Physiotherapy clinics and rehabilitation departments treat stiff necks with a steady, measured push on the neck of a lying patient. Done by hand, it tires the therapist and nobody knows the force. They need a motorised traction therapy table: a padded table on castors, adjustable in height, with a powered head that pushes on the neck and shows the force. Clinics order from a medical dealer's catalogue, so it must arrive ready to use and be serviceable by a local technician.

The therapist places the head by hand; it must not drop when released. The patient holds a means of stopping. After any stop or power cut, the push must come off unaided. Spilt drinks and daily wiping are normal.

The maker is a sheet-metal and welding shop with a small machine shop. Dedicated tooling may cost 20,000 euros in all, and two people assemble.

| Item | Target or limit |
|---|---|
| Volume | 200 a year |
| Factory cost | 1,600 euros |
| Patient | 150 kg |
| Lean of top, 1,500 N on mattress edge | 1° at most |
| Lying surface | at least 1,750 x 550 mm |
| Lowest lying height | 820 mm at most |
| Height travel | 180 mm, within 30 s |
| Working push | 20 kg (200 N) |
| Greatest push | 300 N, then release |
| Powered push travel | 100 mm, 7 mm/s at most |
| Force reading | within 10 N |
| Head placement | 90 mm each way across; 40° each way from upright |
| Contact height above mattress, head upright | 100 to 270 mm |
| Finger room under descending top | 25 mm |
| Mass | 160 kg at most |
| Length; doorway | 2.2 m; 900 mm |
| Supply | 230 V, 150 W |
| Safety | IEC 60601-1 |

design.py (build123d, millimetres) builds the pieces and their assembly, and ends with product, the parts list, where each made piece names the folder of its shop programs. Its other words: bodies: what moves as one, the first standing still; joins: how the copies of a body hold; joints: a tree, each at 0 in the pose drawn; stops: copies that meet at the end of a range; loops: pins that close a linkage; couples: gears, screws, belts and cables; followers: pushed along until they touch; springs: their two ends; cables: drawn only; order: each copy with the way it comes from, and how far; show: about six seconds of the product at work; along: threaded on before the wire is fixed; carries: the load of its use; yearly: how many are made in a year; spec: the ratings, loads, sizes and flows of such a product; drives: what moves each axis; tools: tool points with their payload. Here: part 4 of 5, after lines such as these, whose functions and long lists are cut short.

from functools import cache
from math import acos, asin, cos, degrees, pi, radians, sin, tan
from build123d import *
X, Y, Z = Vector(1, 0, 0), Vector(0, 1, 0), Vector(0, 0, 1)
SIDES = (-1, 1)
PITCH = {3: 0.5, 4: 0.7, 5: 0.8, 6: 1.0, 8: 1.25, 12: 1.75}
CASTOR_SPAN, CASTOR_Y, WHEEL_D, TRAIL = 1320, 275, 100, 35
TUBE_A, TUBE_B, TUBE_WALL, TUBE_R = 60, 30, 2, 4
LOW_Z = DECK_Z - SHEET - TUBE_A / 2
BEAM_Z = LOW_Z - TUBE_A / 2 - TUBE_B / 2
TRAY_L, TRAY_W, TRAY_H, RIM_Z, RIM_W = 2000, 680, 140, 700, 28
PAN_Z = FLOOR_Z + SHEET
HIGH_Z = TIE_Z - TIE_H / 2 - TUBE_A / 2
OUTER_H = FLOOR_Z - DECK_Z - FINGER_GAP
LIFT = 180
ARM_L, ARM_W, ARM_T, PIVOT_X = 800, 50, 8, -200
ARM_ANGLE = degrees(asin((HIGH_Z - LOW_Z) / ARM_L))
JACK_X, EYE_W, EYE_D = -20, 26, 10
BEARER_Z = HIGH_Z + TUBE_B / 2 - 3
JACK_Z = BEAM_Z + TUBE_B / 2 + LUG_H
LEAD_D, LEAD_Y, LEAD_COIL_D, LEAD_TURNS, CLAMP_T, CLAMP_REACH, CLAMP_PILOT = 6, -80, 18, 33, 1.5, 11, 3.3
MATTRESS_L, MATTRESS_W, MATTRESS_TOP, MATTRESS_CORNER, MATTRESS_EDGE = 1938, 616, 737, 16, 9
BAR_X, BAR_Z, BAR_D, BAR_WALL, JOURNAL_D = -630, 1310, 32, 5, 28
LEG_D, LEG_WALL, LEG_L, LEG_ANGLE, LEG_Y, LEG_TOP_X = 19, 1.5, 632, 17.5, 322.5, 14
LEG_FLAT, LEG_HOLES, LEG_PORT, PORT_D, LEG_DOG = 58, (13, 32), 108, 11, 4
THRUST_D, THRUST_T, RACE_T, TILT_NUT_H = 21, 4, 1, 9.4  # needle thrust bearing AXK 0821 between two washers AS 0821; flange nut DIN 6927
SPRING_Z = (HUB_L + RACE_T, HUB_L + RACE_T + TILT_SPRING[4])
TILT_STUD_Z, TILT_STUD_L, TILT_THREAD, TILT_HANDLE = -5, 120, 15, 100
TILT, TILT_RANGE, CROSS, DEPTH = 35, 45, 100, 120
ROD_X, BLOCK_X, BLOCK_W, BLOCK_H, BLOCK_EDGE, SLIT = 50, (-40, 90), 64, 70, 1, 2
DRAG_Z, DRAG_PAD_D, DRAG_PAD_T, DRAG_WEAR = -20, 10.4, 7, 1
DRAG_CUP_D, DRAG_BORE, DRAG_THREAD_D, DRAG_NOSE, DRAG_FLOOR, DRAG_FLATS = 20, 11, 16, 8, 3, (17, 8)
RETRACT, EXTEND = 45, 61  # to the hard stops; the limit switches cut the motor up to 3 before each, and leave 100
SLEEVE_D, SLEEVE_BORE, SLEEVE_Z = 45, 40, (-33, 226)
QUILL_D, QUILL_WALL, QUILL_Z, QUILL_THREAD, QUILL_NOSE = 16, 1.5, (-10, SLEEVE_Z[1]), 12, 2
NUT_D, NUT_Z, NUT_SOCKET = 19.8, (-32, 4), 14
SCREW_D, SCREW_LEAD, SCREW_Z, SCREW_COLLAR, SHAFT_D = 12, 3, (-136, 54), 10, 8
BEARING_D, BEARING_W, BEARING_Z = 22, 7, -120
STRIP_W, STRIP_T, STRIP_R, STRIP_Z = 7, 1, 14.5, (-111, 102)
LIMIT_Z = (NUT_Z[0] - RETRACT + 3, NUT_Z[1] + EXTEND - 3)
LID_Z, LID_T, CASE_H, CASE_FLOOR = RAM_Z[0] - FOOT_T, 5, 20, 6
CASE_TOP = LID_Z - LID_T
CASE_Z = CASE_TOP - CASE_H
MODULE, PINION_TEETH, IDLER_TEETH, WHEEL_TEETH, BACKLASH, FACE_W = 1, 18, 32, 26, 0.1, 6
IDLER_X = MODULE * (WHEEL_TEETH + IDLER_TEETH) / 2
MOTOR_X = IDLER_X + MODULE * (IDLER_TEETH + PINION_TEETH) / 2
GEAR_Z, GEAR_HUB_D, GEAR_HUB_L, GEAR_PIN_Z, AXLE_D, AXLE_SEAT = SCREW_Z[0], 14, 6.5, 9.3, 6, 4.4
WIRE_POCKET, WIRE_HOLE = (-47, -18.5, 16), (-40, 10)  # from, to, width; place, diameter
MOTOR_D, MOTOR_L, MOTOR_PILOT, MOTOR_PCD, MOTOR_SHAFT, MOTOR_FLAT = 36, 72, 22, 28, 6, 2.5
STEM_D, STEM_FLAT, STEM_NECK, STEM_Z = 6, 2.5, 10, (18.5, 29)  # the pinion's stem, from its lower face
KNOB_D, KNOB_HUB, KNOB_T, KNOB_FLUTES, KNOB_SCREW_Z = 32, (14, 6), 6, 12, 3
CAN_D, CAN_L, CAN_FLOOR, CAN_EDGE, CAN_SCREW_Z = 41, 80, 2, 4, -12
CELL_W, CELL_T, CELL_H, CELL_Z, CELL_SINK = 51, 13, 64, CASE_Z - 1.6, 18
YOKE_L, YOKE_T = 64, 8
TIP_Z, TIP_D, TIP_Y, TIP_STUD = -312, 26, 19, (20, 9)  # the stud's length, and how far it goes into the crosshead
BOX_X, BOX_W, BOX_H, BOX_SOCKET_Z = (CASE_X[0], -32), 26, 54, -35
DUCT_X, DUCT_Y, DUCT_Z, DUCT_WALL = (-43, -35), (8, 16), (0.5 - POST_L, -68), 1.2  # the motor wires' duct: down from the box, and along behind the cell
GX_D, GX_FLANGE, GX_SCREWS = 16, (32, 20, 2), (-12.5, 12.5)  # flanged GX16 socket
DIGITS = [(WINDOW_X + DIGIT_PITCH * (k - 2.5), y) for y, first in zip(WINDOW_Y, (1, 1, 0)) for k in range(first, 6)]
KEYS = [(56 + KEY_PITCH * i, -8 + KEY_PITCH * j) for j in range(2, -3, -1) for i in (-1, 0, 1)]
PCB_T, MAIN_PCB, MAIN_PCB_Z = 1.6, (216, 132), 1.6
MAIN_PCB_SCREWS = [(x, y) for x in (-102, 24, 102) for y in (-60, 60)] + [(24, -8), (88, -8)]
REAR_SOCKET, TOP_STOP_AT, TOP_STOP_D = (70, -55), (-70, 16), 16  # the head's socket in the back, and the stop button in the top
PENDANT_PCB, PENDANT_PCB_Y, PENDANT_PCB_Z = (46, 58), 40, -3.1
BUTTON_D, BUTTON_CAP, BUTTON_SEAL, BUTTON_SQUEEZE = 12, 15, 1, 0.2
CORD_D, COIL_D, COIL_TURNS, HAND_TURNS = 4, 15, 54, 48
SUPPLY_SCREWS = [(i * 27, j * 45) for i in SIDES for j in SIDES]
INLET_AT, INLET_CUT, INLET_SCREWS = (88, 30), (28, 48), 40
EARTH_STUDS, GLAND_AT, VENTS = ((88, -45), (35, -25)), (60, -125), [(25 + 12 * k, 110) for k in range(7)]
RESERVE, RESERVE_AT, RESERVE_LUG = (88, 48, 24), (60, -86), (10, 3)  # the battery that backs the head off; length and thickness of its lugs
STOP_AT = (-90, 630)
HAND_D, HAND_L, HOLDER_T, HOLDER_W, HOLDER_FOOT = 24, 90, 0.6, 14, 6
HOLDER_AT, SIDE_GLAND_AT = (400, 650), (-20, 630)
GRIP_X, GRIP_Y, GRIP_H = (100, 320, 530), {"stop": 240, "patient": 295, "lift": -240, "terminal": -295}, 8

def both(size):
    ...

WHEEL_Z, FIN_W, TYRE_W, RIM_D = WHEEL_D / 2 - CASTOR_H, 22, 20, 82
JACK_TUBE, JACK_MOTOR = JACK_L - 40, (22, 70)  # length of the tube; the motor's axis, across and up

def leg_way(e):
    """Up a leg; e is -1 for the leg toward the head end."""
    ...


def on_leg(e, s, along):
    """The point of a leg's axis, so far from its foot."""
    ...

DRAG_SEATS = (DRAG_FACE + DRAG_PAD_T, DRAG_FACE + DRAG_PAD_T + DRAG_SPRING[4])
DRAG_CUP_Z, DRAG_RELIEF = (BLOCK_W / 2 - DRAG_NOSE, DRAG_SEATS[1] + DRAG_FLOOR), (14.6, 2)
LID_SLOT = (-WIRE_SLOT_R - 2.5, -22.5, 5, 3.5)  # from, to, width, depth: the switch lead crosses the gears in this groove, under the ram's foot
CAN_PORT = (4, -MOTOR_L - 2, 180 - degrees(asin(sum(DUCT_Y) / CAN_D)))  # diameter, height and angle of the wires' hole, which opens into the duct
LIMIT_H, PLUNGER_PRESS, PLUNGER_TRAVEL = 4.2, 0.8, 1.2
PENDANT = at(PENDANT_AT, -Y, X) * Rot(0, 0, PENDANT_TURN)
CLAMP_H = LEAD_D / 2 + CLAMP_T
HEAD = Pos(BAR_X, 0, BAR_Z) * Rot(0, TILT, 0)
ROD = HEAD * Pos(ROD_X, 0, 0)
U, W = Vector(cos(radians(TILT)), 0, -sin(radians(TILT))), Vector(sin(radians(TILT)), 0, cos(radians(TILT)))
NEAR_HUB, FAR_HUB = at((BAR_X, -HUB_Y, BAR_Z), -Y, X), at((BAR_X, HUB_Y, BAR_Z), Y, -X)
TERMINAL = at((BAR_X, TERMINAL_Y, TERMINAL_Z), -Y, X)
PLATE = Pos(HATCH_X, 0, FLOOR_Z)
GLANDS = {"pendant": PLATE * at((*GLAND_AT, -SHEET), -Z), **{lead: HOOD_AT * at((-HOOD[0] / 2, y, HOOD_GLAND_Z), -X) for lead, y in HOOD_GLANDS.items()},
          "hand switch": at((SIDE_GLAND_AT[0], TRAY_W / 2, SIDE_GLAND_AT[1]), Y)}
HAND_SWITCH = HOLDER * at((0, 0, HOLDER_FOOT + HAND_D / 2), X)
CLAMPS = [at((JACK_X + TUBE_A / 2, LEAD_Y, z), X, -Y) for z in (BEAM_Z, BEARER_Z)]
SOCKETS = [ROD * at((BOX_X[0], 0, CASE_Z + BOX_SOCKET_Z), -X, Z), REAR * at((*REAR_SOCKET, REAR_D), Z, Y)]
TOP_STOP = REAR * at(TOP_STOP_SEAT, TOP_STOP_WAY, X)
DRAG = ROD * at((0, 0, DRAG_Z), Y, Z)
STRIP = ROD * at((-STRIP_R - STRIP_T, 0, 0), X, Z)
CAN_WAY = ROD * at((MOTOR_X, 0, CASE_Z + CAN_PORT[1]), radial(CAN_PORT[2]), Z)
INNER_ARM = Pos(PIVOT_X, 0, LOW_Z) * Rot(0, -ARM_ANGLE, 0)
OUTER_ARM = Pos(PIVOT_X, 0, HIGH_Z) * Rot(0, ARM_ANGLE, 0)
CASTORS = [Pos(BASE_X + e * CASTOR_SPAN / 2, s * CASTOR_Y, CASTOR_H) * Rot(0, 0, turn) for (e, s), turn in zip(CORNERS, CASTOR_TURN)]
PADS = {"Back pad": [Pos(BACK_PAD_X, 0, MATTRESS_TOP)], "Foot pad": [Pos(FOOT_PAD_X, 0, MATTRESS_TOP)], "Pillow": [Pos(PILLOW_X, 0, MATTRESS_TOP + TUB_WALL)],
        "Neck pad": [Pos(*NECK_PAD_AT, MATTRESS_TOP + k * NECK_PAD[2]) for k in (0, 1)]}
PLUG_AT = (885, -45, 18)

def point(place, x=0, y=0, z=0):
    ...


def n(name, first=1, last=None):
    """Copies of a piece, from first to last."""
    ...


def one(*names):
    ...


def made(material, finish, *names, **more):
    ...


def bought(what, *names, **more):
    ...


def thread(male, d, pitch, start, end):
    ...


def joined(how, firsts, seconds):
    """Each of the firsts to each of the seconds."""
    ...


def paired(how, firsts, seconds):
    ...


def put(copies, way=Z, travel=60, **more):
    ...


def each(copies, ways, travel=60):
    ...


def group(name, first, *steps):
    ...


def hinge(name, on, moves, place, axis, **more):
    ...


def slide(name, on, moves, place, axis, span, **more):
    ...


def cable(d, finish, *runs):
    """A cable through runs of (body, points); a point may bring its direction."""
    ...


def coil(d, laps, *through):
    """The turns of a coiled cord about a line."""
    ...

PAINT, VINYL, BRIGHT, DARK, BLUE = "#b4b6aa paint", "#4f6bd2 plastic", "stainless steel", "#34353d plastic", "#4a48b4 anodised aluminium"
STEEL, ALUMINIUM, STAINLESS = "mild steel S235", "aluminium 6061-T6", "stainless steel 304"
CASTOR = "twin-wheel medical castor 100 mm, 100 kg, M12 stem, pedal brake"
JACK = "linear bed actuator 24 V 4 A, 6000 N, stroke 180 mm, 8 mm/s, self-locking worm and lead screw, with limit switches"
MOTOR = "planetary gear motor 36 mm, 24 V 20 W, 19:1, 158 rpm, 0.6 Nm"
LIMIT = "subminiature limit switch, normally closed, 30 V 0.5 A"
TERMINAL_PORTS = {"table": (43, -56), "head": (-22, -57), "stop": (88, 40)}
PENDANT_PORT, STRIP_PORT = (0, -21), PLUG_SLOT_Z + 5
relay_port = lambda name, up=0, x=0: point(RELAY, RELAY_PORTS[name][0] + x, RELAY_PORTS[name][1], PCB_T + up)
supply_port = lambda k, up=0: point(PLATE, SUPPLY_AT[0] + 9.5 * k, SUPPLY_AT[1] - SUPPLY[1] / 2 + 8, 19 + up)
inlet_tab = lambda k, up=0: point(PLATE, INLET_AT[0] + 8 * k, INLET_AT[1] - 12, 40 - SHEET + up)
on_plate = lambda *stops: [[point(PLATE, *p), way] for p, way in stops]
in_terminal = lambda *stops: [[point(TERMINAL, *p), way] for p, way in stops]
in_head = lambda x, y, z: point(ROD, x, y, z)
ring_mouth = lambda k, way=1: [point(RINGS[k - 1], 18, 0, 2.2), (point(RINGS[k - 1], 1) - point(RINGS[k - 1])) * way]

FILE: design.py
terminal_port = lambda name: [point(TERMINAL, *TERMINAL_PORTS[name], MAIN_PCB_Z), -Y]
out_of_hood = lambda lead: [[point(GLANDS[lead], 0, 0, z), -X] for z in (-10, 22)]
along_floor = lambda lead: [[(x, GRIP_Y[lead], PAN_Z + GRIP_H), -X] for x in GRIP_X[::-1]]
down_clamp = lambda k: [[point(CLAMPS[k], 0, 0, CLAMP_H) + Z * z, -Z] for z in (6, -6)]
LEAD_X = JACK_X + TUBE_A / 2 + CLAMP_H
LEAD_COIL = coil(LEAD_COIL_D, LEAD_TURNS, (LEAD_X, LEAD_Y, BEARER_Z - 35), (LEAD_X, LEAD_Y, BEAM_Z + 35))
LIFT_PORT = Vector(JACK_X + 80, JACK_MOTOR[0] - 32, JACK_Z + JACK_MOTOR[1])
SOCKET_Z, CELL_MIDDLE = CASE_Z + BOX_SOCKET_Z, CELL_Z - CELL_H / 2
DUCT_AT = [sum(span) / 2 for span in (DUCT_X, DUCT_Y, DUCT_Z)]
HAND_Y = TRAY_W / 2 + HOLDER_FOOT + HAND_D / 2
SOCKET_BACK, CAN_OUT = BOX_X[0] + 7, point(CAN_WAY, 0, 0, 1) - point(CAN_WAY)

# Supply rails
#   230 V 1 A: plug, lead, fused two-pole inlet, supply, the last two under the hood; its earth has a stud on the plate, and from a second one wires go to the supply and the tray,
#     and the third core of the lift's lead to the base.
#   24 V 6.3 A: supply to the relay board and its fuse; feeds the terminal's 5 V 1 A converter through a 1 A fuse and the seven-core table lead in the leg.
#   24 V drive rail: the same, through a contactor that holds itself by way of the force cut-out, the stop buttons on terminal and tray, and the patient's hand switch.
#     After a stop, a trip or a power cut it stays open until the BACK key is pressed.
#   19.2 V reserve, 0.7 Ah: battery on the plate, trickle-charged and fused at 1 A by the relay board; seventh core of the table lead.
#     Whenever the drive rail is dead, the terminal's release relay runs the head back to its limit switch on 24 V or on the reserve, at 4 to 5 mm/s, without key or program.
#   Lift motor, 4 A: the relay board's bridge runs it while a pendant key is held, and chops its starting current to 4.6 A; coiled three-core lead.
#     The board blocks it while a head key is pressed or the drive rail is dead, so that lift and head never draw at once.
#   Head motor, 1 A: the terminal's driver, limited to 0.85 A and fused at 2 A, through a relay for each way; nine-core head lead, junction box and two wires in its duct.
#     Each relay's coil lies in series with its pendant key and its limit switch, so no program can move the head on its own.
#   Load cell: the controller stops the feed at the set force. Apart from it, comparators drop the PRESS relay and the contactor at 300 N, if a core of the cell is open or shorted,
#     or if the motor's current shows 80 N more than the cell does, as when the motor's can or the yoke meets the patient.
#   Pendant keys: five-core coiled cord to the relay board; the head's two keys go on to the terminal. A key must sink 6 mA or more, which a film of water does not.
#   Patient's switch: two-core coiled cord through a gland in the far side to the relay board.
# The head lead has a plug at each end, outside. The other leads end in ferrules, which pass the glands, the leg and the hub, and go into plug-in screw terminals.
# Each lead that crosses from hood to plate, or from the terminal's rear to its board, lies in a service loop: the plate hangs 250 mm down and the front comes 150 mm off, all plugged in.
CABLES = [
    cable(7, "black rubber", ("top", [[point(PLATE, INLET_AT[0], INLET_AT[1] - 11.75, -45), -Z], [(872, 14, 488), X], [(905, 6, 486), (1, -0.2, -0.2)], [(938, 0, 440), -Z], (927, 0, 323), [(902, 0, 166), (-0.25, 0, -1)]]),
          ("base", [[(760, 70, 5), (-1, 0.2, 0)], (660, 60, 4), (650, -20, 4), (740, -15, 6), [Vector(PLUG_AT) - (X - Y * 0.3).normalized() * 45, X - Y * 0.3]])),
    cable(2.5, "brown plastic", ("top", [[inlet_tab(-1), Z], inlet_tab(-1, 14) - X * 18, supply_port(3, 25) + X * 25, [supply_port(3), -Z]])),
    cable(2.5, "blue plastic", ("top", [[inlet_tab(1), Z], inlet_tab(1, 22) - X * 25, supply_port(2, 34) + X * 28, [supply_port(2), -Z]])),
    cable(2.5, "green plastic", ("top", [[inlet_tab(0), Z], inlet_tab(0, 14) - Y * 12, inlet_tab(0, -16) - Y * 24, ring_mouth(1, -1)])),
    cable(2.5, "green plastic", ("top", [ring_mouth(2), ring_mouth(2)[0] + (-4, 14, 14), ring_mouth(2)[0] + (-30, 6, 40), supply_port(1, 24) + (20, -6, 0), [supply_port(1), -Z]])),
    cable(2.5, "green plastic", ("top", [ring_mouth(3), *on_plate(((44, -55, 14), X + Z), ((105, -52, 30), X), ((122, -30, 36), Y), ((122, 125, 52), Y), ((104, 145, 58), -X), ((85, 122, 66), -Y)), ring_mouth(5, -1)])),
    cable(2.5, "green plastic", ("top", [ring_mouth(4), *on_plate(((-22, -44, 22), (-1, -0.6, 0.6)), ((-34, -60, 31), (-0.3, -1, 0))), [relay_port("lift", 12, 3), -Z]])),
    cable(2.5, "green plastic", ("base", [ring_mouth(6), (30, -98, 204), (58, -72, 250), [LIFT_PORT + X * 5, Y]])),
    cable(2.5, "red plastic", ("top", [[supply_port(-2), Z], supply_port(-2, 14) - Y * 14, relay_port("supply", 22, -2) + Y * 8, [relay_port("supply", 0, -2), -Z]])),
    cable(2.5, "black plastic", ("top", [[supply_port(-1), Z], supply_port(-1, 14) - Y * 14, relay_port("supply", 22, 2) + Y * 8, [relay_port("supply", 0, 2), -Z]])),
    *[cable(1.6, colour, ("top", [*on_plate(((RESERVE_AT[0] - RESERVE[0] / 2, -104, 16 - 1.75 * s), -X), ((7, -116, 18 - 1.75 * s), -Y), ((-10, -131, 28 - 1.75 * s), -X)),
                                  [relay_port("reserve", 0, 1.75 * s), -Z]]))
      for s, colour in zip(SIDES, ("red plastic", "black plastic"))],
    cable(5, "grey plastic", ("top", [
        [relay_port("stop"), Z], *on_plate(((-75, -50, 50), (-0.5, 1, 0)), ((-90, 30, 50), Y), ((-70, 50, 50), X), ((0, 50, 50), X), ((22, 72, 50), Y), ((0, 95, 50), -X)), *out_of_hood("stop"),
        (578, 125, 608), (576, 200, 583), *along_floor("stop"), [(0, 240, 585), -X], (-75, 255, 618), [(STOP_AT[0], TRAY_W / 2 - 45, STOP_AT[1]), Y]])),
    cable(CORD_D, "black rubber", ("top", [
        [relay_port("patient"), Z], *on_plate(((-18, -71, 48), Z), ((-18, -52, 68), Y), ((-18, 10, 68), Y), ((45, 60, 62), Y), ((45, 115, 54), Y), ((25, 135, 51), -X)), *out_of_hood("patient"),
        (584, 160, 602), (590, 240, 581), *along_floor("patient"), [(10, 290, 600), (-1, 0, 0.6)], *[[point(GLANDS["hand switch"], 0, 0, z), Y] for z in (-16, 22)],
        (SIDE_GLAND_AT[0] + 14, HAND_Y + 17, 628), *coil(COIL_D, HAND_TURNS, (25, HAND_Y, 620), (160, HAND_Y, 600), (295, HAND_Y, 638)), [point(HAND_SWITCH, 0, 0, -HAND_L / 2 - 20), X]])),
    cable(LEAD_D, "grey plastic",
          ("top", [[relay_port("lift", 12), Z], *on_plate(((-20, -58, 42), X), ((65, -55, 48), X), ((86, -75, 55), -Y), ((65, -95, 60), -X), ((-60, -95, 56), -X)), *out_of_hood("lift"),
                   (578, -120, 608), (576, -200, 583), *along_floor("lift"), (40, -240, 596), [(LEAD_X, -232, 638), Z],
                   [(LEAD_X, -205, 666), Y], [(LEAD_X, LEAD_Y - 20, 668), Y], *down_clamp(1), *LEAD_COIL[:2 * LEAD_TURNS]]),
          ("base", [*LEAD_COIL[2 * LEAD_TURNS:], *down_clamp(0), [(LEAD_X + 20, LEAD_Y, BEAM_Z - 26), X], [(LEAD_X + 40, LEAD_Y, BEAM_Z - 6), Z], (58, -62, 255), [LIFT_PORT, Y]])),
    cable(5, "grey plastic", ("top", [
        [relay_port("terminal"), Z], *on_plate(((-62, -112, 44), X), ((85, -115, 58), X), ((104, -133, 60), -Y), ((85, -152, 62), -X), ((-50, -150, 56), -X)), *out_of_hood("terminal"),
        (584, -160, 602), (590, -240, 581), *along_floor("terminal"), [(-200, -295, 585), -X], (-290, -310, 660), [(-335, -311.5, 686), -X],
        [(-385, -311.5, 686), -X], [(-412, -311.5, 715), Z], [(-414, -311.5, 742), Z], on_leg(1, -1, LEG_PORT - 35) + Y * 17,
        [on_leg(1, -1, LEG_PORT) + Y * 8.7, leg_way(1) - Y * 1.2], [on_leg(1, -1, LEG_PORT + 22) - Y * 2, leg_way(1)], [on_leg(1, -1, LEG_L - 30), leg_way(1)],
        [on_leg(1, -1, LEG_L + 24), leg_way(1)], [(BAR_X + 3, -LEG_Y - 2, BAR_Z + 48), Z],
        *in_terminal(((3, -15, -21), Z), ((22, 3, -21), X), ((70, 3, -21), X), ((88, -16, -21), -Z), ((66, -42, -22), (-1, 0, -0.5))), terminal_port("table")])),
    *[cable(1.3, "red plastic", ("top", [
        [point(TOP_STOP, 0, 0, -28) + Y * 4 * s, -Z], *in_terminal(*[((x, y, -20 - s), way) for x, y, way in ((58, 42, -X), (-12, 42, -X), (-22, 32, -Z), (-12, 22, X), (72, 22, X))]),
        [terminal_port("stop")[0] + Z * 1.25 * s, -Y]])) for s in SIDES],
    cable(3, "grey plastic", ("top", [[point(SOCKETS[1], 0, 0, -7), -Y], *in_terminal(((-74, -42, -13), Z), ((-78, 20, -18), Z), ((-62, 36, -20), X), ((-46, 20, -20), -Z), ((-36, -38, -20), (0.5, 0, -1))),
                                      terminal_port("head")])),
    cable(6, "black rubber", ("top", [
        *[[point(SOCKETS[1], 0, 0, z), Y] for z in (14, 52)], [(-696, -232, 1357), -Z], (-682, -234, 1294), (-685, -232, 1226), (-684, -220, 1158), (-676, -190, 1106), (-677, -150, 1052), (-702, -110, 985)]),
        ("ram", [(-796, -55, 974), (-836, -35, 1045), (-852, -20, 1112), (-839, -8, 1160), (-806, 0, 1192), [in_head(BOX_X[0] - 52, 0, SOCKET_Z), U], [in_head(BOX_X[0] - 14, 0, SOCKET_Z), U]])),
    cable(CORD_D, "black rubber", ("top", [
        [point(PENDANT, PENDANT_PORT[0], PENDANT_PCB_Y + PENDANT_PORT[1], PENDANT_PCB_Z + PCB_T + 2), point(PENDANT, 0, -1) - point(PENDANT)], point(PENDANT, 0, -60), point(PENDANT, 0, -80),
        point(PENDANT, 0, -103), (-335, -350, 644), (-256, -348, 615), (-200, -350, 596),
        *coil(COIL_D, COIL_TURNS, (-181, -352, 587), (-53, -352, 558), (114, -350, 533), (281, -345, 518), (415, -340, 516), (584, -325, 524), (716, -300, 538)),
        (750, -285, 543), (795, -230, 535), point(PLATE, GLAND_AT[0], GLAND_AT[1] - 25, -42), [point(PLATE, *GLAND_AT, -23), Z], [point(PLATE, *GLAND_AT, 10), Z],
        point(PLATE, GLAND_AT[0] - 32, GLAND_AT[1] + 8, 38), [relay_port("pendant"), -Z]])),
    cable(3, "black rubber", ("ram", [[in_head(-CELL_W / 2 - 4, 0, CELL_MIDDLE), -U], [in_head(SOCKET_BACK, 0, CELL_MIDDLE), -U]])),
    *[cable(1.3, "black plastic", ("ram", [
        [in_head(MOTOR_X + s * 12.25, 1.5, CASE_Z + CAN_PORT[1]), Y], *[[point(CAN_WAY, 0.7 * s, 0, r), CAN_OUT] for r in (11 - 2 * s, CAN_D / 2 - 1)],
        *[[in_head(x, DUCT_AT[1] + 0.7 * s, CASE_Z + DUCT_AT[2]), -U] for x in (YOKE_L / 2, DUCT_AT[0] + 4)],
        *[[in_head(DUCT_AT[0], DUCT_AT[1] + 0.7 * s, CASE_Z + z), W] for z in (DUCT_AT[2] + 4, -BOX_H)], [in_head(DUCT_AT[0] + 0.7 * s, 7, CASE_Z - BOX_H + 6), W - Y],
        in_head(SOCKET_BACK, 3 + s, SOCKET_Z - 3)])) for s in SIDES],
    *[cable(0.9, "grey plastic", ("ram", [
        [in_head(-STRIP_R + 1.1, y, STRIP_PORT), -W], [in_head(-13.6, y, LID_Z + 2), -W], [in_head(-18, y, LID_Z - 2), -U], [in_head(LID_SLOT[1], y, CASE_TOP - 1), -W],
        [in_head(-31, y, CASE_TOP - 7), -U],
        [in_head(WIRE_HOLE[0], y, CASE_Z + CASE_FLOOR), -W], [in_head(WIRE_HOLE[0], y, CASE_Z - 20), -W], in_head(SOCKET_BACK, 2 * y, SOCKET_Z + 4)])) for y in (-1, 0, 1)],
]

GRIPS = n("Cord grip", 1, len(GRIP_X) * len(GRIP_Y))
TOP = (n("Inner shell", 1, 2) + n("Seam strap", 3, 4) + n("Seam screw", 9, 16) + n("Track", 3, 4) + n("Pivot boss", 3, 4) + n("Lug", 3, 4) + n("Pivot pin", 3, 4) + n("Shaft clip", 3, 4)
       + n("Eye bolt", 2) + n("Eye nut", 2) + n("Top rail", 1, 2) + n("Tie", 1, 5) + n("Sill", 1, 2) + n("Clinch nut", 1, 11) + n("Pan screw", 1, 10) + n("Tee nut", 1, 4) + n("Mattress screw", 1, 4)
       + [f"{pad} {part}-{k + 1}" for pad, places in PADS.items() for k in range(len(places)) for part in ("cover", "foam", "lining")]
       + n("Foot plate", 1, 2) + n("Plate screw", 1, 6) + n("Leg", 1, 3) + n("Leg screw", 1, 8) + n("Leg collar", 1, 4) + n("Short set screw", 1, 4) + n("Socket screw", 1, 4) + n("Keeper screw")
       + n("Stand screw", 1, 2) + n("Terminal screw", 1, 6) + n("Insert", 1, 4) + n("LED digit", 1, len(DIGITS)) + n("Status lamp", 1, 4) + n("Terminal key", 1, len(KEYS))
       + n("Board screw", 1, len(MAIN_PCB_SCREWS)) + n("Shell screw", 1, 4) + n("Pendant key", 1, 4) + n("Key seal", 1, 4) + n("Key nut", 1, 4) + n("Pendant screw", 1, 8)
       + n("Supply screw", 1, 4) + n("Standoff", 1, 4) + n("Relay screw", 1, 4) + n("Inlet screw", 1, 2) + n("Inlet nut", 1, 2) + n("Earth stud", 1, 3) + n("Ring terminal", 1, 5) + n("Earth nut", 1, 3)
       + n("Hood end", 1, 2) + n("Cord gland", 1, 6) + n("Gland nut", 1, 6) + n("Battery screw", 1, 2) + n("Battery nut", 1, 2)
       + GRIPS + n("Cable clamp", 2) + n("Clamp screw", 2) + n("Head socket", 2) + n("Flange screw", 3, 4) + n("Head plug", 2)
       + one("Lift rod", "Top bearer", "Tray pan", "Near side", "Far side", "Mattress board", "Mattress foam", "Mattress cover", "Pillow tub", "Cable leg", "Leg grommet", "Near hub", "Far hub", "Spring washer", "Hood",
             "Terminal stand", "Terminal bracket", "Terminal rear", "Terminal front", "Pane", "Terminal board", "Pendant front", "Pendant rear", "Pendant board", "Pendant clip", "Cord guard", "Electrical plate",
             "Power supply", "Relay board", "Mains inlet", "Mains connector", "Stop button", "Stop button nut", "Terminal stop", "Terminal stop nut",
             "Pendant gasket", "Reserve battery", "Patient switch", "Switch holder", "Holder screw"))
RAM = (n("Limit switch", 1, 2) + n("Ram screw", 1, 3) + n("Bearing outer ring", 1, 2) + n("Foot screw", 1, 4) + n("Post screw", 1, 4) + n("Lid screw", 1, 2) + n("Motor screw", 1, 2)
       + n("Short set screw", 5) + n("Post", 1, 4) + n("Yoke screw", 1, 4) + n("Rubber tip", 1, 2) + n("Box screw", 1, 2) + n("Flange screw", 1, 2)
       + n("Guide screw", 1, 4) + n("Ball bush", 1, 2) + n("Tip stud", 1, 2)
       + one("Ram", "Piston", "Piston pin", "Switch strip", "Ram foot", "Idler axle", "Gear lid", "Gear case", "Case dowel", "Gear motor", "Motor can", "Grommet", "Cell screw", "Cell washer", "Load cell",
             "Load button", "Yoke", "Guide housing", "Push rod", "Push rod screw", "Applicator", "Applicator pin", "Junction box", "Head socket", "Head plug"))
LEGS = ["Leg-1", "Cable leg-1", "Leg-2", "Leg-3"]
RAILS, TOP_RAILS, TRAY_SIDES = n("Base rail", 1, 2), n("Top rail", 1, 2), one("Near side", "Far side")
IN_OUT, OUT_IN = (-Y, Y), (Y, -Y)
STROKE_TURNS = 360 / SCREW_LEAD
UP_INNER, DOWN_OUTER = point(INNER_ARM, 1) - point(INNER_ARM), point(OUTER_ARM, 1) - point(OUTER_ARM)
OFF_TRACK, STOP_UP = 45, point(TOP_STOP, 0, 0, 1) - point(TOP_STOP)


def scissor_frame(name, k, brace):
    """The steps that weld one frame of the scissor and press in its bushes."""
    centre = IN_OUT if k == 1 else OUT_IN
    return group(name, n("Scissor arm", k), put(n(brace, 1, 2), Y), put(n("Scissor arm", k + 1), Y),
                 *each(n("Flanged bush", 2 * k - 1, 2 * k), IN_OUT, 20), *each(n("Flanged bush", 2 * k + 1, 2 * k + 2), centre, 20))


def shell_steps(shell, k):
    straps, screws = n("Seam strap", 2 * k - 1, 2 * k), n("Seam screw", 8 * k - 7, 8 * k)
    return group(shell, n(shell), put(n(shell, 2), Y), *each(straps, (X, -X)), put(screws[:4], -X), put(screws[4:], X))


def pad_steps(pad, k=1):
    return [group(f"{pad} {k}", n(f"{pad} foam", k), put(n(f"{pad} lining", k), -Z), put(n(f"{pad} cover", k), Z, 100)), put([f"@{pad} {k}"], Z, 100)]


product = {
    "name": "Motorised traction therapy table",
    "yearly": 200,
    "pieces": {
        **made(STEEL, PAINT, "Base rail", "Castor beam", "Base bearer", "Castor socket", "Track", "Pivot boss", "Lug", "Scissor arm", "Inner brace", "Outer brace",
               "Top rail", "Top bearer", "Tie", "Sill", "Foot plate"),
        **made("steel DC01", PAINT, "Base cover", "Base end", "Inner shell", "Outer shell", "Seam strap", "Tray pan", "Near side", "Far side", "Hood", "Hood end"),
        **made("galvanised steel DX51D", "zinc steel", "Electrical plate"),
        **made("steel C45", "zinc steel", "Pivot pin", "Centre shaft", "Roller shaft"),
        **made("steel C45", "blackened steel", "Output gear", "Pinion"),
        **made("steel C45", "steel", "Lead screw"),
        **made("phosphor bronze", "bronze", "Flanged bush", "Guide bush", "Idler gear"),
        **made("phosphor bronze", "bronze", "Drive nut", threads=[thread(False, QUILL_D, 1, (0, 0, NUT_Z[1]), (0, 0, QUILL_Z[0] + QUILL_NOSE))]),
        **made(STAINLESS, BRIGHT, "Quill", threads=[thread(True, QUILL_D, 1, (0, 0, QUILL_Z[0] + QUILL_NOSE), (0, 0, QUILL_Z[0] + QUILL_THREAD))]),
        **made("acetal (POM)", "white plastic", "Roller", "Spacer", "Piston"),
        **made(STAINLESS, BRIGHT, "Leg", "Cable leg", "Crossbar", "Ram"),
        **made(STAINLESS, "#77777f steel", "Sleeve"),
        **made("stainless steel 303", BRIGHT, "Post", "Brake cone", "Spring cup"),
        **made("stainless steel 303", BRIGHT, "Drag cup", threads=[thread(True, DRAG_THREAD_D, 1, (0, 0, DRAG_CUP_Z[0]), (0, 0, BLOCK_W / 2 - DRAG_RELIEF[1]))]),
        **made("spring steel", "blackened steel", "Tilt spring", "Drag spring"),
        **made("hardened shaft steel", "chrome", "Push rod"),
        **made(ALUMINIUM, "aluminium", "Near hub", "Far hub", "Leg collar", "Sleeve cap", "Ram foot", "Gear lid", "Gear case", "Yoke"),
        **made(ALUMINIUM, "aluminium", "Clamp block", threads=[thread(False, DRAG_THREAD_D, 1, (ROD_X, BLOCK_W / 2, DRAG_Z), (ROD_X, SLEEVE_D / 2, DRAG_Z))]),
        **made(ALUMINIUM, BLUE, "Motor can", "Guide housing"),
        **made(ALUMINIUM, "#2c2d31 anodised aluminium", "Terminal stand", "Terminal bracket", "Applicator"),
        **made("plywood", "plywood", "Mattress board"),
        **made("foam", "#e6dfb8 foam", "Mattress foam", *[f"{pad} foam" for pad in PADS]),
        **made("foam", "black foam", "Pendant gasket"),
        **made("fabric", VINYL, "Mattress cover", *[f"{pad} {part}" for pad in PADS for part in ("cover", "lining")]),
        **made("PETG", "clear", "Pillow tub"),
        **made("acrylic", "clear", "Pane"),
        **made("ABS", "#dcdacb plastic", "Terminal front", "Terminal rear"),
        **made("PA12", DARK, "Pendant front", "Pendant rear", "Pendant clip", "Junction box", "Drag pad"),
        **made("FR4", "green plastic", "Relay board", "Pendant board", "Switch strip"),
        **made("FR4", "black plastic", "Terminal board"),
        **bought(CASTOR, "Castor stem", material="steel", finish="zinc steel", grams=85, threads=[thread(True, 12, PITCH[12], (0, 0, 0), (0, 0, 25))]),
        **bought(CASTOR, "Castor body", material="PA6", finish="#d9d7cd plastic", grams=200),
        **bought(CASTOR, "Castor pedal", material="PA6", finish=DARK, grams=15),
        **bought(CASTOR, "Castor wheel", material="PA6", finish="#ecebe4 plastic", grams=220),
        **bought(CASTOR, "Castor tyre", material="TPU", finish="#3b3532 rubber", grams=55),
        **bought(JACK, "Lift actuator", material="PA6-GF30", finish="grey plastic", grams=1900),
        **bought(JACK, "Lift rod", material="steel", finish="chrome", grams=500),
        **bought(MOTOR, "Gear motor", material="steel", finish="zinc steel", grams=330, threads=[thread(False, 3, PITCH[3], (0, s * MOTOR_PCD / 2, 0), (0, s * MOTOR_PCD / 2, -6)) for s in SIDES]),
        **bought(MOTOR, "Motor shaft", material="steel", finish="steel", grams=10),
        **bought(LIMIT, "Limit switch", material="PBT-GF30", finish="black plastic", grams=0.3),
        **bought(LIMIT, "Limit plunger", material="acetal", finish="red plastic", grams=0.02),
        **bought("S-type load cell 100 kg, 2 mV/V, M8", "Load cell", material="steel", finish="nickel", grams=280,
                 threads=[thread(False, 8, PITCH[8], (0, 0, 0), (0, 0, -12)), thread(False, 8, PITCH[8], (0, 0, -CELL_H), (0, 0, 12 - CELL_H))]),
        **bought("adjustable clamping lever M8 x 50, stainless", "Clamp lever", material="steel", finish="chrome", grams=95, threads=[thread(True, 8, PITCH[8], (0, 0, 0), (0, 0, -50))]),
        **bought("adjustable clamping lever, M8 female thread, black grip", "Tilt lever", material="steel", finish="black plastic", grams=80, threads=[thread(False, 8, PITCH[8], (0, 0, 0), (0, 0, TILT_THREAD))]),
        **bought("threaded stud M8 x 120, DIN 976, class 8.8", "Tilt stud", material="steel", finish="zinc steel", grams=38, threads=[thread(True, 8, PITCH[8], (0, 0, 0), (0, 0, TILT_STUD_L))]),
        **bought("all-metal flange lock nut M8, DIN 6927", "Tilt nut", material="steel", finish="zinc steel", grams=8, threads=[thread(False, 8, PITCH[8], (0, 0, 0), (0, 0, TILT_NUT_H))]),
        **bought("hardened thrust washer AS 0821", "Spring washer", material="steel", finish="steel", grams=2),
        **bought("needle thrust bearing AXK 0821 with two washers AS 0821, 8 x 21 x 4", "Thrust bearing", material="steel", finish="steel", grams=7),
        **bought("fluted knob 32 mm for a 6 mm shaft, M3 set screw", "Hand wheel", material="aluminium", finish="#2c2d31 anodised aluminium", grams=14,
                 threads=[thread(False, 3, PITCH[3], (KNOB_HUB[0] / 2, 0, KNOB_SCREW_Z), (STEM_D / 2, 0, KNOB_SCREW_Z))]),
        **bought("domed load button M8, hardened", "Load button", material="steel", finish="nickel", grams=13, threads=[thread(True, 8, PITCH[8], (0, 0, 0), (0, 0, 10))]),
        **bought("linear ball bush LM12UU, 12 x 21 x 30, sealed", "Ball bush", material="steel", finish="steel", grams=42),
        **bought("pack of shim rings 16 x 22, DIN 988", "Shim pack", material="steel", finish="steel", grams=5.5),
        **bought("soft ball knob 26 mm, M6 insert", "Rubber tip", material="TPE", finish="black rubber", grams=14, threads=[thread(False, 6, PITCH[6], (0, 0, 0), (0, 0, 14))]),
        **bought("flanged panel socket GX16, 9 pins, keyed", "Head socket", material="zinc", finish="nickel", grams=14, threads=[thread(True, GX_D, 1, (0, 0, 2), (0, 0, 9))]),
        **bought("round cable plug GX16, 9 pins, with bend guard", "Head plug", material="zinc", finish="chrome", grams=18, threads=[thread(False, 16, 1, (0, 0, 3), (0, 0, 9))]),
        **bought("LED digit 0.56 inch, common cathode", "LED digit", material="epoxy", finish="#4c5052 plastic", grams=2),
        **bought("LED light bar 9 x 6", "Status lamp", material="epoxy", finish="#c9c9bd plastic", grams=0.5),
        **bought("tact switch 12 mm with round cap", "Terminal key", material="ABS", finish="#dcdacb plastic", grams=1.5),
        **bought("sealed push button IP67, M12 x 0.75, square cap, 30 V 0.1 A, board pins", "Pendant key", material="PA6", finish="#8b8896 plastic", grams=3,
                 threads=[thread(True, BUTTON_D, 0.75, (0, 0, 0), (0, 0, -8))]),
        **bought("sealing washer 12 x 15 x 1", "Key seal", material="rubber EPDM", finish="black rubber", grams=0.1),
        **bought("panel nut M12 x 0.75", "Key nut", material="brass", finish="nickel", grams=1, threads=[thread(False, BUTTON_D, 0.75, (0, 0, 0), (0, 0, 2))]),
        **bought("NiMH standby battery 19.2 V 0.7 Ah, cased, with resettable fuse", "Reserve battery", material="ABS", finish="black plastic", grams=230),
        **bought("hand-held patient stop switch IP67, normally closed, 24 V 1 A, with coiled cord", "Patient switch", material="ABS", finish="red plastic", grams=40),
        **bought("spring tool clip 24 mm", "Switch holder", material="spring steel", finish="zinc steel", grams=5, flexible=True),
        **bought("flanged button screw M5 x 10, ISO 7380-2", "Deck screw", material="steel", finish="zinc steel", grams=2.5, threads=[thread(True, 5, PITCH[5], (0, 0, 0), (0, 0, -10))]),
        **bought("flanged button screw M6 x 16, ISO 7380-2", "Mattress screw", material="steel", finish="zinc steel", grams=5, threads=[thread(True, 6, PITCH[6], (0, 0, 0), (0, 0, -16))]),
        **bought("rubber lead bush 3 x 4 x 2.5", "Grommet", material="rubber", finish="black rubber", grams=0.1),
        **bought("cord guard and strain relief for 4 mm cord", "Cord guard", material="rubber", finish="black rubber", grams=2),
        **bought("enclosed medical power supply, 230 V to 24 V 150 W", "Power supply", material="aluminium", finish="aluminium", grams=480,
                 threads=[thread(False, 3, PITCH[3], (x, y, 0), (x, y, 6)) for x, y in SUPPLY_SCREWS]),
        **bought("mains inlet IEC 60320 C14 with two-pole switch and two fuses 5 x 20 T2A", "Mains inlet", material="PA6 V0", finish="black plastic", grams=45),
        **bought("latching mains connector IEC 60320 C13, 250 V 10 A", "Mains connector", material="PVC", finish="black plastic", grams=28),
        **bought("earthed mains plug 250 V 10 A", "Mains plug", material="PVC", finish="black plastic", grams=45),
        **bought("latching emergency stop button 22 mm, normally closed, 24 V 10 A", "Stop button", material="PA6", finish="red plastic", grams=45, threads=[thread(True, 22, 1, (0, 0, 0), (0, 0, -15))]),
        **bought("latching emergency stop button 16 mm, normally closed, 24 V 2 A", "Terminal stop", material="PA6", finish="red plastic", grams=16, threads=[thread(True, TOP_STOP_D, 1, (0, 0, 0), (0, 0, -12))]),
        **bought("ring nut M16 x 1", "Terminal stop nut", material="PA6", finish="black plastic", grams=1, threads=[thread(False, TOP_STOP_D, 1, (0, 0, 0), (0, 0, 4))]),
        **bought("ring nut M22 x 1", "Stop button nut", material="PA6", finish="black plastic", grams=3, threads=[thread(False, 22, 1, (0, 0, 0), (0, 0, 7))]),
        **bought("lock nut M12 x 1.5", "Gland nut", material="PA6", finish="black plastic", grams=1, threads=[thread(False, 12, 1.5, (0, 0, 0), (0, 0, 4))]),
        **bought("self-adhesive cord grip for cables to 6 mm", "Cord grip", material="PA6", finish="white plastic", grams=1.5),
        **bought("P-clip for 6 mm cable", "Cable clamp", material="PA6", finish="black plastic", grams=0.7),
        **bought("crimp ring terminal 2.5 mm2", "Ring terminal", material="copper", finish="tin", grams=1),
        **bought("flush blind rivet nut M5, knurled", "Rivet nut", material="steel", finish="zinc steel", grams=1.3, threads=[thread(False, 5, PITCH[5], (0, 0, 0), (0, 0, -9))]),
        **bought("hexagon nut M4 with captive toothed washer", "Earth nut", material="steel", finish="zinc steel", grams=1, threads=[thread(False, 4, PITCH[4], (0, 0, 0), (0, 0, 3.8))]),
        **bought("weld stud M4 x 12", "Base stud", material="steel", finish="zinc steel", grams=1, threads=[thread(True, 4, PITCH[4], (0, 0, TUBE_WALL), (0, 0, 12))]),
        **bought("tee nut M6 x 12", "Tee nut", material="steel", finish="zinc steel", grams=4, threads=[thread(False, 6, PITCH[6], (0, 0, 1.2), (0, 0, -12))]),

        **bought("dog-point set screw M8 x 10, ISO 4028, with locking patch", "Dog screw", "Keeper screw", material="steel", finish="blackened steel", grams=3,
                 threads=[thread(True, 8, PITCH[8], (0, 0, 0), (0, 0, -8))]),
        **bought("dog-point set screw M6 x 8, ISO 4028, with locking patch", "Socket screw", "Push rod screw", material="steel", finish="blackened steel", grams=1,
                 threads=[thread(True, 6, PITCH[6], (0, 0, 0), (0, 0, -6.5))]),
        **bought("nylon-tipped set screw M6 x 6, with locking patch", "Drag screw", material="steel", finish="blackened steel", grams=1, threads=[thread(True, 6, PITCH[6], (0, 0, 0), (0, 0, -5))]),
        **bought("open rubber grommet for an 11 mm hole", "Leg grommet", material="rubber", finish="black rubber", grams=0.2),
        **bought("BEARING 608", "Bearing outer ring", "Bearing inner ring"),
        **bought("ORING 34.5x1.5", "Wiper"), **bought("GLAND M12", "Cord gland"),
        **bought("DIN6799 12", "Shaft clip"), **bought("ISO4017 M10x50", "Eye bolt"), **bought("ISO7040 M10", "Eye nut"),
        **bought("CLINCH M4", "Clinch nut"), **bought("STANDOFF M3x8", "Standoff"), **bought("STUD M4x12", "Earth stud"), **bought("INSERT M5x8", "Insert"),
        **bought("ISO7380 M4x5", "Seam screw"), **bought("ISO7380 M4x6", "Pan screw", "Holder screw"), **bought("ISO7380 M4x8", "Ram screw"),
        **bought("ISO7380 M5x8", "Leg screw", finish=BRIGHT), **bought("ISO7380 M4x12", "Lid screw"), **bought("ISO7380 M4x16", "Yoke screw"), **bought("ISO7380 M4x10", "Box screw", "Guide screw"),
        **bought("ISO7380 M3x6", "Supply screw", "Relay screw"),
        **bought("ISO4762 M6x14", "Plate screw"), **bought("ISO4762 M4x20", "Foot screw"), **bought("ISO4762 M4x35", "Post screw"),
        **bought("ISO4762 M3x10", "Motor screw"), **bought("ISO7380 M5x12", "Terminal screw"),
        **bought("ISO10642 M8x16", "Cell screw"), **bought("ISO10642 M5x25", "Stand screw"),
        **bought("ISO4026 M3x3", "Short set screw"), **bought("ISO4026 M3x4", "Pinion screw"),
        **bought("TAPPING 2.9x9.5", "Board screw", "Pendant screw", "Flange screw"), **bought("TAPPING 4.2x13", "Shell screw"), **bought("TAPPING 4.2x9.5", "Clamp screw"),
        **bought("ISO2338 8x36", "Stop pin"), **bought("ISO2338 8x30", "Cone pin"), **bought("ISO2338 4x35", "Piston pin"), **bought("ISO2338 4x12", "Case dowel"),
        **bought("slotted spring pin 5 x 45, ISO 8752", "Cap pin", material="spring steel", finish="blackened steel", grams=4),
        **bought("slotted spring pin 3 x 14, ISO 8752", "Gear pin", material="spring steel", finish="blackened steel", grams=0.5),
        **bought("slotted spring pin 4 x 20, ISO 8752", "Applicator pin", material="spring steel", finish="blackened steel", grams=1.3),
        **bought("ISO2338 6x22", "Idler axle"), **bought("ROD M6x20", "Tip stud"),
        **bought("ISO7089 M8", "Cell washer"), **bought("ISO7380 M3x10", "Inlet screw", "Battery screw"), **bought("ISO10511 M3", "Inlet nut", "Battery nut"),
    },
    "bodies": {
        "base": n("Base rail"),
        "top": TOP,
        "inner frame": n("Scissor arm", 1, 2) + n("Inner brace", 1, 2) + n("Flanged bush", 1, 4) + n("Spacer", 1, 4) + n("Shim pack", 1, 10) + n("Centre shaft") + n("Roller shaft")
                       + n("Roller", 1, 2) + n("Shaft clip", 5, 8),
        "outer frame": n("Scissor arm", 3, 4) + n("Outer brace", 1, 2) + n("Flanged bush", 5, 8) + n("Spacer", 5, 6) + n("Shim pack", 11, 16) + n("Roller shaft", 2)
                       + n("Roller", 3, 4) + n("Shaft clip", 9, 10),
        "crossbar": one("Crossbar", "Stop pin", "Brake cone", "Cone pin", "Tilt stud", "Tilt spring", "Tilt nut", "Spring cup", "Thrust bearing", "Tilt lever"),
        "clamp": one("Clamp block", "Drag screw", "Drag spring", "Drag cup") + n("Clamp lever", 1, 2) + n("Dog screw", 1, 2),
        "pad": one("Drag pad"),
        "sleeve": one("Sleeve", "Sleeve cap", "Cap pin", "Guide bush", "Wiper", "Quill", "Drive nut"),
        "ram": RAM,
        "screw": one("Lead screw", "Output gear", "Gear pin") + n("Bearing inner ring", 1, 2),
        "idler": one("Idler gear"),
        "rotor": one("Motor shaft", "Pinion", "Hand wheel") + n("Pinion screw", 1, 2),
        **{f"plunger {k}": n("Limit plunger", k) for k in (1, 2)},
        **{f"castor {k}": n("Castor body", k) + n("Castor pedal", k) for k in range(1, 5)},
        **{f"wheel {k}": n("Castor wheel", k) + n("Castor tyre", 2 * k - 1, 2 * k) for k in range(1, 5)},
    },
    "joins": [
        # MIG welds of the frames
        *joined("weld", RAILS, n("Castor beam", 1, 2) + n("Base bearer")), *paired("weld", n("Castor socket", 1, 4), 2 * n("Castor beam", 1, 2)),
        *paired("weld", n("Track", 1, 4), RAILS + TOP_RAILS), *paired("weld", n("Pivot boss", 1, 4), RAILS + TOP_RAILS),
        *joined("weld", n("Lug", 1, 2), n("Base bearer")), *joined("weld", n("Lug", 3, 4), n("Top bearer")),
        *joined("weld", n("Scissor arm", 1, 2), n("Inner brace", 1, 2)), *joined("weld", n("Scissor arm", 3, 4), n("Outer brace", 1, 2)),
        *joined("weld", TOP_RAILS, n("Tie", 1, 5) + n("Top bearer")), *joined("weld", n("Sill", 1, 2), n("Tie", 1, 2)),
        # TIG seams of the covers
        *joined("weld", n("Base end", 1, 2), n("Base cover")), *joined("weld", TRAY_SIDES, n("Tray pan") + n("Tie", 1, 5)),
        *joined("weld", n("Hood end", 1, 2), n("Hood")), *joined("weld", n("Hood") + n("Hood end", 1, 2), n("Tray pan")),
        # Bushes and fasteners
        *paired("press", n("Flanged bush", 1, 8), 2 * n("Scissor arm", 1, 2) + 2 * n("Scissor arm", 3, 4)),
        *joined("press", n("Clinch nut", 1, 10), n("Tray pan")), ["Clinch nut-11", "Far side-1", "press"], ["Earth stud-3", "Hood-1", "press"],
        *joined("press", n("Standoff", 1, 4) + n("Earth stud", 1, 2), n("Electrical plate")),
        *paired("crimp", n("Rivet nut", 1, 6), 3 * RAILS), ["Base stud-1", "Base bearer-1", "weld"],
        *joined("press", n("Tee nut", 1, 4), n("Mattress board")), *joined("press", n("Insert", 1, 4), n("Terminal rear")),
        # The mattress cover's hem is stapled as well
        *joined("glue", one("Mattress foam", "Mattress cover"), n("Mattress board")),
        *[[f"{pad} lining-{k + 1}", f"{pad} {part}-{k + 1}", how] for pad, places in PADS.items() for k in range(len(places)) for part, how in (("cover", "sew"), ("foam", "glue"))],
        *joined("rests", one("Back pad cover", "Foot pad cover", "Pillow tub", "Neck pad cover"), n("Mattress cover")),
        ["Pillow cover-1", "Pillow tub-1", "rests"], ["Neck pad cover-2", "Neck pad cover-1", "rests"],
        *joined("press", one("Stop pin", "Cone pin"), n("Crossbar")), ["Applicator pin-1", "Push rod-1", "press"], ["Cap pin-1", "Sleeve-1", "press"], ["Piston pin-1", "Ram-1", "press"],
        # Anaerobic compound holds the guide bush and, with the push rod in them, the ball bushes; it locks the nut against the screw's reversing torque, and the tilt stud in its cone
        ["Guide bush-1", "Sleeve-1", "glue"], *joined("glue", n("Ball bush", 1, 2), n("Guide housing")), ["Drive nut-1", "Quill-1", "glue"], ["Tilt stud-1", "Brake cone-1", "glue"],
        ["Gear pin-1", "Lead screw-1", "press"], *joined("press", one("Idler axle", "Case dowel"), n("Gear case")),
        *joined("press", n("Bearing inner ring", 1, 2), n("Lead screw")),
        *joined("solder", n("Limit switch", 1, 2), n("Switch strip")), *joined("solder", n("Pendant key", 1, 4), n("Pendant board")),
        *joined("solder", n("LED digit", 1, len(DIGITS)) + n("Status lamp", 1, 4) + n("Terminal key", 1, len(KEYS)), n("Terminal board")),
        ["Grommet-1", "Motor can-1", "glue"], ["Pane-1", "Terminal front-1", "glue"], *joined("glue", GRIPS, n("Tray pan")), ["Pendant clip-1", "Cable leg-1", "snap"], ["Patient switch-1", "Switch holder-1", "snap"],
        # The clip is bedded in sealant, which shuts its screw's hole
        ["Pendant clip-1", "Pendant rear-1", "glue"],
        # The connector's contacts grip the inlet's pins and its latch holds it
        ["Mains connector-1", "Mains inlet-1", "press"],
    ],
    "joints": [
        slide("lift", "base", "top", (JACK_X, 0, JACK_Z + JACK_TUBE), Z, (0, LIFT)),
        hinge("lower pivot", "base", "inner frame", (PIVOT_X, 0, LOW_Z), -Y, range=[0, degrees(asin((HIGH_Z - LOW_Z + LIFT) / ARM_L)) - ARM_ANGLE]),
        hinge("upper pivot", "top", "outer frame", (PIVOT_X, 0, HIGH_Z), Y, range=[0, degrees(asin((HIGH_Z - LOW_Z + LIFT) / ARM_L)) - ARM_ANGLE]),
        hinge("tilt", "top", "crossbar", HEAD.position, Y, range=[-TILT_RANGE - TILT, TILT_RANGE - TILT], holds_by=["Far hub-1", "Brake cone-1"]),
        slide("cross", "crossbar", "clamp", HEAD.position, Y, (-CROSS, CROSS), holds_by=["Clamp block-1", "Crossbar-1"]),
        slide("depth", "clamp", "sleeve", ROD.position, -W, (0, DEPTH), holds_by=["Clamp block-1", "Sleeve-1"]),
        slide("drag", "clamp", "pad", point(DRAG, 0, 0, DRAG_SEATS[0]), Y, both(2 * DRAG_WEAR)),
        slide("stroke", "sleeve", "ram", in_head(0, 0, SLEEVE_Z[0]), -W, (-RETRACT, EXTEND)),
        hinge("screw", "ram", "screw", in_head(0, 0, BEARING_Z + BEARING_W), W),
        hinge("idler", "ram", "idler", in_head(IDLER_X, 0, GEAR_Z + FACE_W / 2), W),
        hinge("rotor", "ram", "rotor", in_head(MOTOR_X, 0, CASE_Z), W),
        *[slide(f"limit {k}", "ram", f"plunger {k}", point(STRIP, z, 0, STRIP_T + LIMIT_H), -U, (0, PLUNGER_TRAVEL)) for k, z in zip((1, 2), LIMIT_Z)],
        *[hinge(f"swivel {k + 1}", "base", f"castor {k + 1}", c.position, Z) for k, c in enumerate(CASTORS)],
        *[hinge(f"wheel {k + 1}", f"castor {k + 1}", f"wheel {k + 1}", point(c, TRAIL, 0, WHEEL_Z), point(c, 0, 1) - point(c)) for k, c in enumerate(CASTORS)],
    ],
    "loops": [{"between": ["inner frame", "outer frame"], "at": list(point(INNER_ARM, ARM_L / 2)), "axis": list(Y)},
              *[{"between": bodies, "type": "slot", "at": list(point(frame, ARM_L)), "axis": list(Y), "along": list(X)}
                for bodies, frame in ((["top", "inner frame"], INNER_ARM), (["base", "outer frame"], OUTER_ARM))]],
    "stops": [
        *[{"joint": "lift", "at": end, "between": ["Lift rod-1", "Lift actuator-1"]} for end in (0, LIFT)],
        *[{"joint": "tilt", "at": s * TILT_RANGE - TILT, "between": ["Stop pin-1", "Near hub-1"]} for s in SIDES],
        *[{"joint": "cross", "at": s * CROSS, "between": ["Dog screw-1", "Crossbar-1"]} for s in SIDES],
        *[{"joint": "depth", "at": end, "between": ["Dog screw-2", "Sleeve-1"]} for end in (0, DEPTH)],
        *[{"joint": "stroke", "at": end, "between": ["Piston pin-1", "Quill-1"]} for end in (-RETRACT, EXTEND)],
    ],
    "couples": [
        {"follows": "screw", "drive": "stroke", "ratio": -STROKE_TURNS, "between": ["Lead screw-1", "Drive nut-1"]},
        {"follows": "idler", "drive": "screw", "ratio": -WHEEL_TEETH / IDLER_TEETH, "between": ["Idler gear-1", "Output gear-1"]},
        {"follows": "rotor", "drive": "idler", "ratio": -IDLER_TEETH / PINION_TEETH, "between": ["Pinion-1", "Idler gear-1"]},
    ],
    "followers": [*[{"joint": f"limit {k}", "between": [f"Limit plunger-{k}", "Drive nut-1"], "toward": -1} for k in (1, 2)], {"joint": "drag", "between": ["Drag pad-1", "Sleeve-1"], "toward": -1}],
    "springs": [{"copy": "Tilt spring-1", "from": ["top", list(point(FAR_HUB, 0, 0, SPRING_Z[0]))], "to": ["crossbar", list(point(FAR_HUB, 0, 0, SPRING_Z[1]))]},
                {"copy": "Drag spring-1", "from": ["pad", list(point(DRAG, 0, 0, DRAG_SEATS[0]))], "to": ["clamp", list(point(DRAG, 0, 0, DRAG_SEATS[1]))]}],
    # Stroke: screw, gears and wiper are greased. 26 / 18 at 92% and Tr 12 x 3 at 46% give 1280 N a Nm, less 50 N for the wiper: 600 N at the driver's 0.85 A (0.51 Nm),
    # within the motor's 0.6 Nm and the cell's 980 N; 158 rpm gives 5.5 mm/s
    # Neither drive has a brake of its own: a self-locking screw holds each without power
    "drives": [{"joint": "lift", "by": ["Lift actuator-1", "Lift rod-1"], "rated": 6000, "peak": 6000, "speed": 8, "brake": True},
               {"joint": "stroke", "by": ["Gear motor-1", "Motor shaft-1"], "rated": 500, "peak": 600, "speed": 5.5, "brake": True}],
    "tools": [{"on": "Applicator-1", "at": list(in_head(0, 0, TIP_Z)), "payload_kg": 20}, {"on": "Mattress cover-1", "at": [0, 0, MATTRESS_TOP], "payload_kg": 150}],
    "carries": [{"on": ["Mattress cover-1"], "newtons": 1500}],
    "cables": CABLES,
    "order": [
        # Base
        {"put": n("Base rail")}, put(n("Pivot boss"), -Y), put(n("Track"), Y), put(n("Castor beam", 1, 2) + n("Base bearer"), -Z),
        group("far base rail", n("Base rail", 2), put(n("Pivot boss", 2), Y), put(n("Track", 2), -Y)), put(["@far base rail"]),
        put(n("Castor socket", 1, 4), -Z), put(n("Lug")), put(n("Lug", 2)), put(n("Base stud")), put(n("Rivet nut", 1, 6)),
        *[put(n("Castor stem", k) + n("Castor body", k) + n("Castor pedal", k) + n("Castor wheel", k) + n("Castor tyre", 2 * k - 1, 2 * k), -Z, 40) for k in range(1, 5)],
        put(n("Ring terminal", 6)), put(n("Earth nut", 4)), put(n("Cable clamp"), X, 20), put(n("Clamp screw"), X, 20),
        # Scissor
        scissor_frame("inner frame", 1, "Inner brace"), scissor_frame("outer frame", 3, "Outer brace"),
        group("scissor", ["@outer frame"], put(["@inner frame"], UP_INNER, 500), put(n("Shim pack", 5, 6), Z, 100), put(n("Centre shaft"), Y, 320), put(n("Roller shaft", 1, 2), Y, 340),
              *each(n("Spacer", 3, 4), IN_OUT), *each(n("Shim pack", 7, 12), 3 * IN_OUT), *each(n("Roller", 1, 4), 2 * IN_OUT),
              put(n("Shaft clip", 5, 8), UP_INNER, 25), put(n("Shaft clip", 9, 10), DOWN_OUTER, 25)),
        {"put": ["@scissor"], "path": [[OFF_TRACK, 0, 0], [0, 0, 600]]},
        put(n("Spacer", 1, 2)), put(n("Shim pack", 3, 4)), *each(n("Pivot pin", 1, 2), IN_OUT, 100), *each(n("Shim pack", 1, 2), OUT_IN, 20), put(n("Shaft clip", 1, 2), -X, 25),
        put(one("Lift actuator", "Lift rod"), Z, 500), put(n("Eye bolt"), -Y), put(n("Eye nut"), Y, 20),
        group("base cover", n("Base cover"), *each(n("Base end", 1, 2), (-X, X))), put(["@base cover"], Z, 600),
        shell_steps("Outer shell", 1), put(["@Outer shell"], Z, 500),
        *[{"put": n("Deck screw", 1, 6)[k::2], "path": [[0, 0, 15], list(inward * 8), [0, 0, OUTER_H]]} for k, inward in enumerate(OUT_IN)],
        # The inner shell lies on the outer's rim until it is lifted and screwed to the tray
        shell_steps("Inner shell", 2), put(["@Inner shell"], Z, 500),
        # Top
        *[group(f"top rail {k}", n("Top rail", k), put(n("Pivot boss", k + 2), out), put(n("Track", k + 2), -out)) for k, out in zip((1, 2), IN_OUT)],
        group("top bearer", n("Top bearer"), put(n("Lug", 3), -Z), put(n("Lug", 4), -Z)),
        group("top frame", ["@top rail 1"], put(["@top bearer"], Y), put(["@top rail 2"], Y), put(n("Tie", 1, 5)), put(n("Sill", 1, 2)), put(n("Near side"), -Y)),
        group("far side", n("Far side"), put(n("Clinch nut", 11), -Y, 20)),
        group("hood", n("Hood"), put(n("Earth stud", 3)), *each(n("Hood end", 1, 2), IN_OUT)), group("pan", n("Tray pan"), put(n("Clinch nut", 1, 10), Z, 200), put(["@hood"], Z, 100)),
        group("tray", ["@top frame"], {"put": ["@pan"], "path": [[0, 2.7, 0], [0, 0, -200]]}, put(["@far side"], Y), put(n("Cable clamp", 2), X, 20), put(n("Clamp screw", 2), X, 20)),
        {"put": ["@tray"], "path": [[-OFF_TRACK, 0, 0], [0, 0, 200]]},
        *each(n("Spacer", 5, 6), OUT_IN, 20), put(n("Shim pack", 13, 14)), *each(n("Pivot pin", 3, 4), IN_OUT, 100), *each(n("Shim pack", 15, 16), OUT_IN, 20), put(n("Shaft clip", 3, 4), -X, 25),
        *[{"put": n(name, 2), "path": [list(way * 60), [-60, 0, 0], [0, 0, 150]]} for name, way in zip(("Eye bolt", "Eye nut"), IN_OUT)],
        put(n("Pan screw", 1, 6), -Z),
        # Electrics
        group("electrics", n("Electrical plate"), put(n("Standoff", 1, 4) + n("Earth stud", 1, 2), -Z), put(n("Power supply")), put(n("Supply screw", 1, 4), -Z),
              put(n("Relay board")), put(n("Relay screw", 1, 4)), put(n("Mains inlet"), -Z), put(n("Inlet screw", 1, 2), -Z), put(n("Inlet nut", 1, 2)),
              put(n("Reserve battery")), put(n("Battery screw", 1, 2), -Z), put(n("Battery nut", 1, 2)),
              put(n("Ring terminal", 1, 2)), put(n("Ring terminal", 3)), put(n("Ring terminal", 4)), put(n("Earth nut", 1, 2)), put(n("Cord gland"), -Z), put(n("Gland nut"))),
        put(GRIPS, Z, 30), put(n("Cord gland", 2, 5), -X, 20), {"put": n("Gland nut", 2, 5), "path": [[40, 0, 0], [0, 0, -100]]},
        put(n("Cord gland", 6), Y, 20), {"put": n("Gland nut", 6), "path": [[0, -40, 0], [0, 0, 100]]}, put(n("Switch holder"), Y, 20), put(n("Holder screw"), Y, 40), put(n("Patient switch"), Y, 40),
        # The leads are plugged in, and the hood's earth wire screwed on, while the plate hangs in its service loops
        put(n("Ring terminal", 5), -Z, 100), put(n("Earth nut", 3), -Z, 100),
        put(["@electrics"], -Z), put(n("Pan screw", 7, 10), -Z), put(n("Stop button"), Y), put(n("Stop button nut"), -Y, 50), put(n("Mains connector"), -Z), put(n("Mains plug")),
        # Force head
        group("switch strip", n("Switch strip"), *[put(n("Limit switch", k) + n("Limit plunger", k), U, 20) for k in (1, 2)]),
        group("quill", n("Quill"), put(n("Drive nut"), -W)), group("guide", n("Guide bush"), put(n("Wiper"), -W, 20)),
        group("screw", n("Lead screw"), *[put(n("Bearing inner ring", k) + n("Bearing outer ring", k), -W) for k in (2, 1)], put(n("Ram foot"), W, 180), put(n("Gear lid"), -W),
              put(n("Output gear"), -W), put(n("Gear pin"), Y, 20)),
        group("motor", one("Gear motor", "Motor shaft"), put(n("Pinion"), W), put(n("Pinion screw"), U, 20)),
        group("push rod", n("Guide housing"), put(n("Ball bush"), W), put(n("Ball bush", 2), -W), put(n("Push rod"), -W, 100), put(n("Push rod screw"), Y, 20)),
        group("yoke", n("Yoke"), put(n("Post", 1, 4), W), put(n("Yoke screw", 1, 4), -W), put(["@push rod"], -W), put(n("Guide screw", 1, 4), -W, 80)),
        group("applicator", n("Applicator"), put(n("Tip stud", 1, 2), -W), put(n("Rubber tip", 1, 2), -W)),
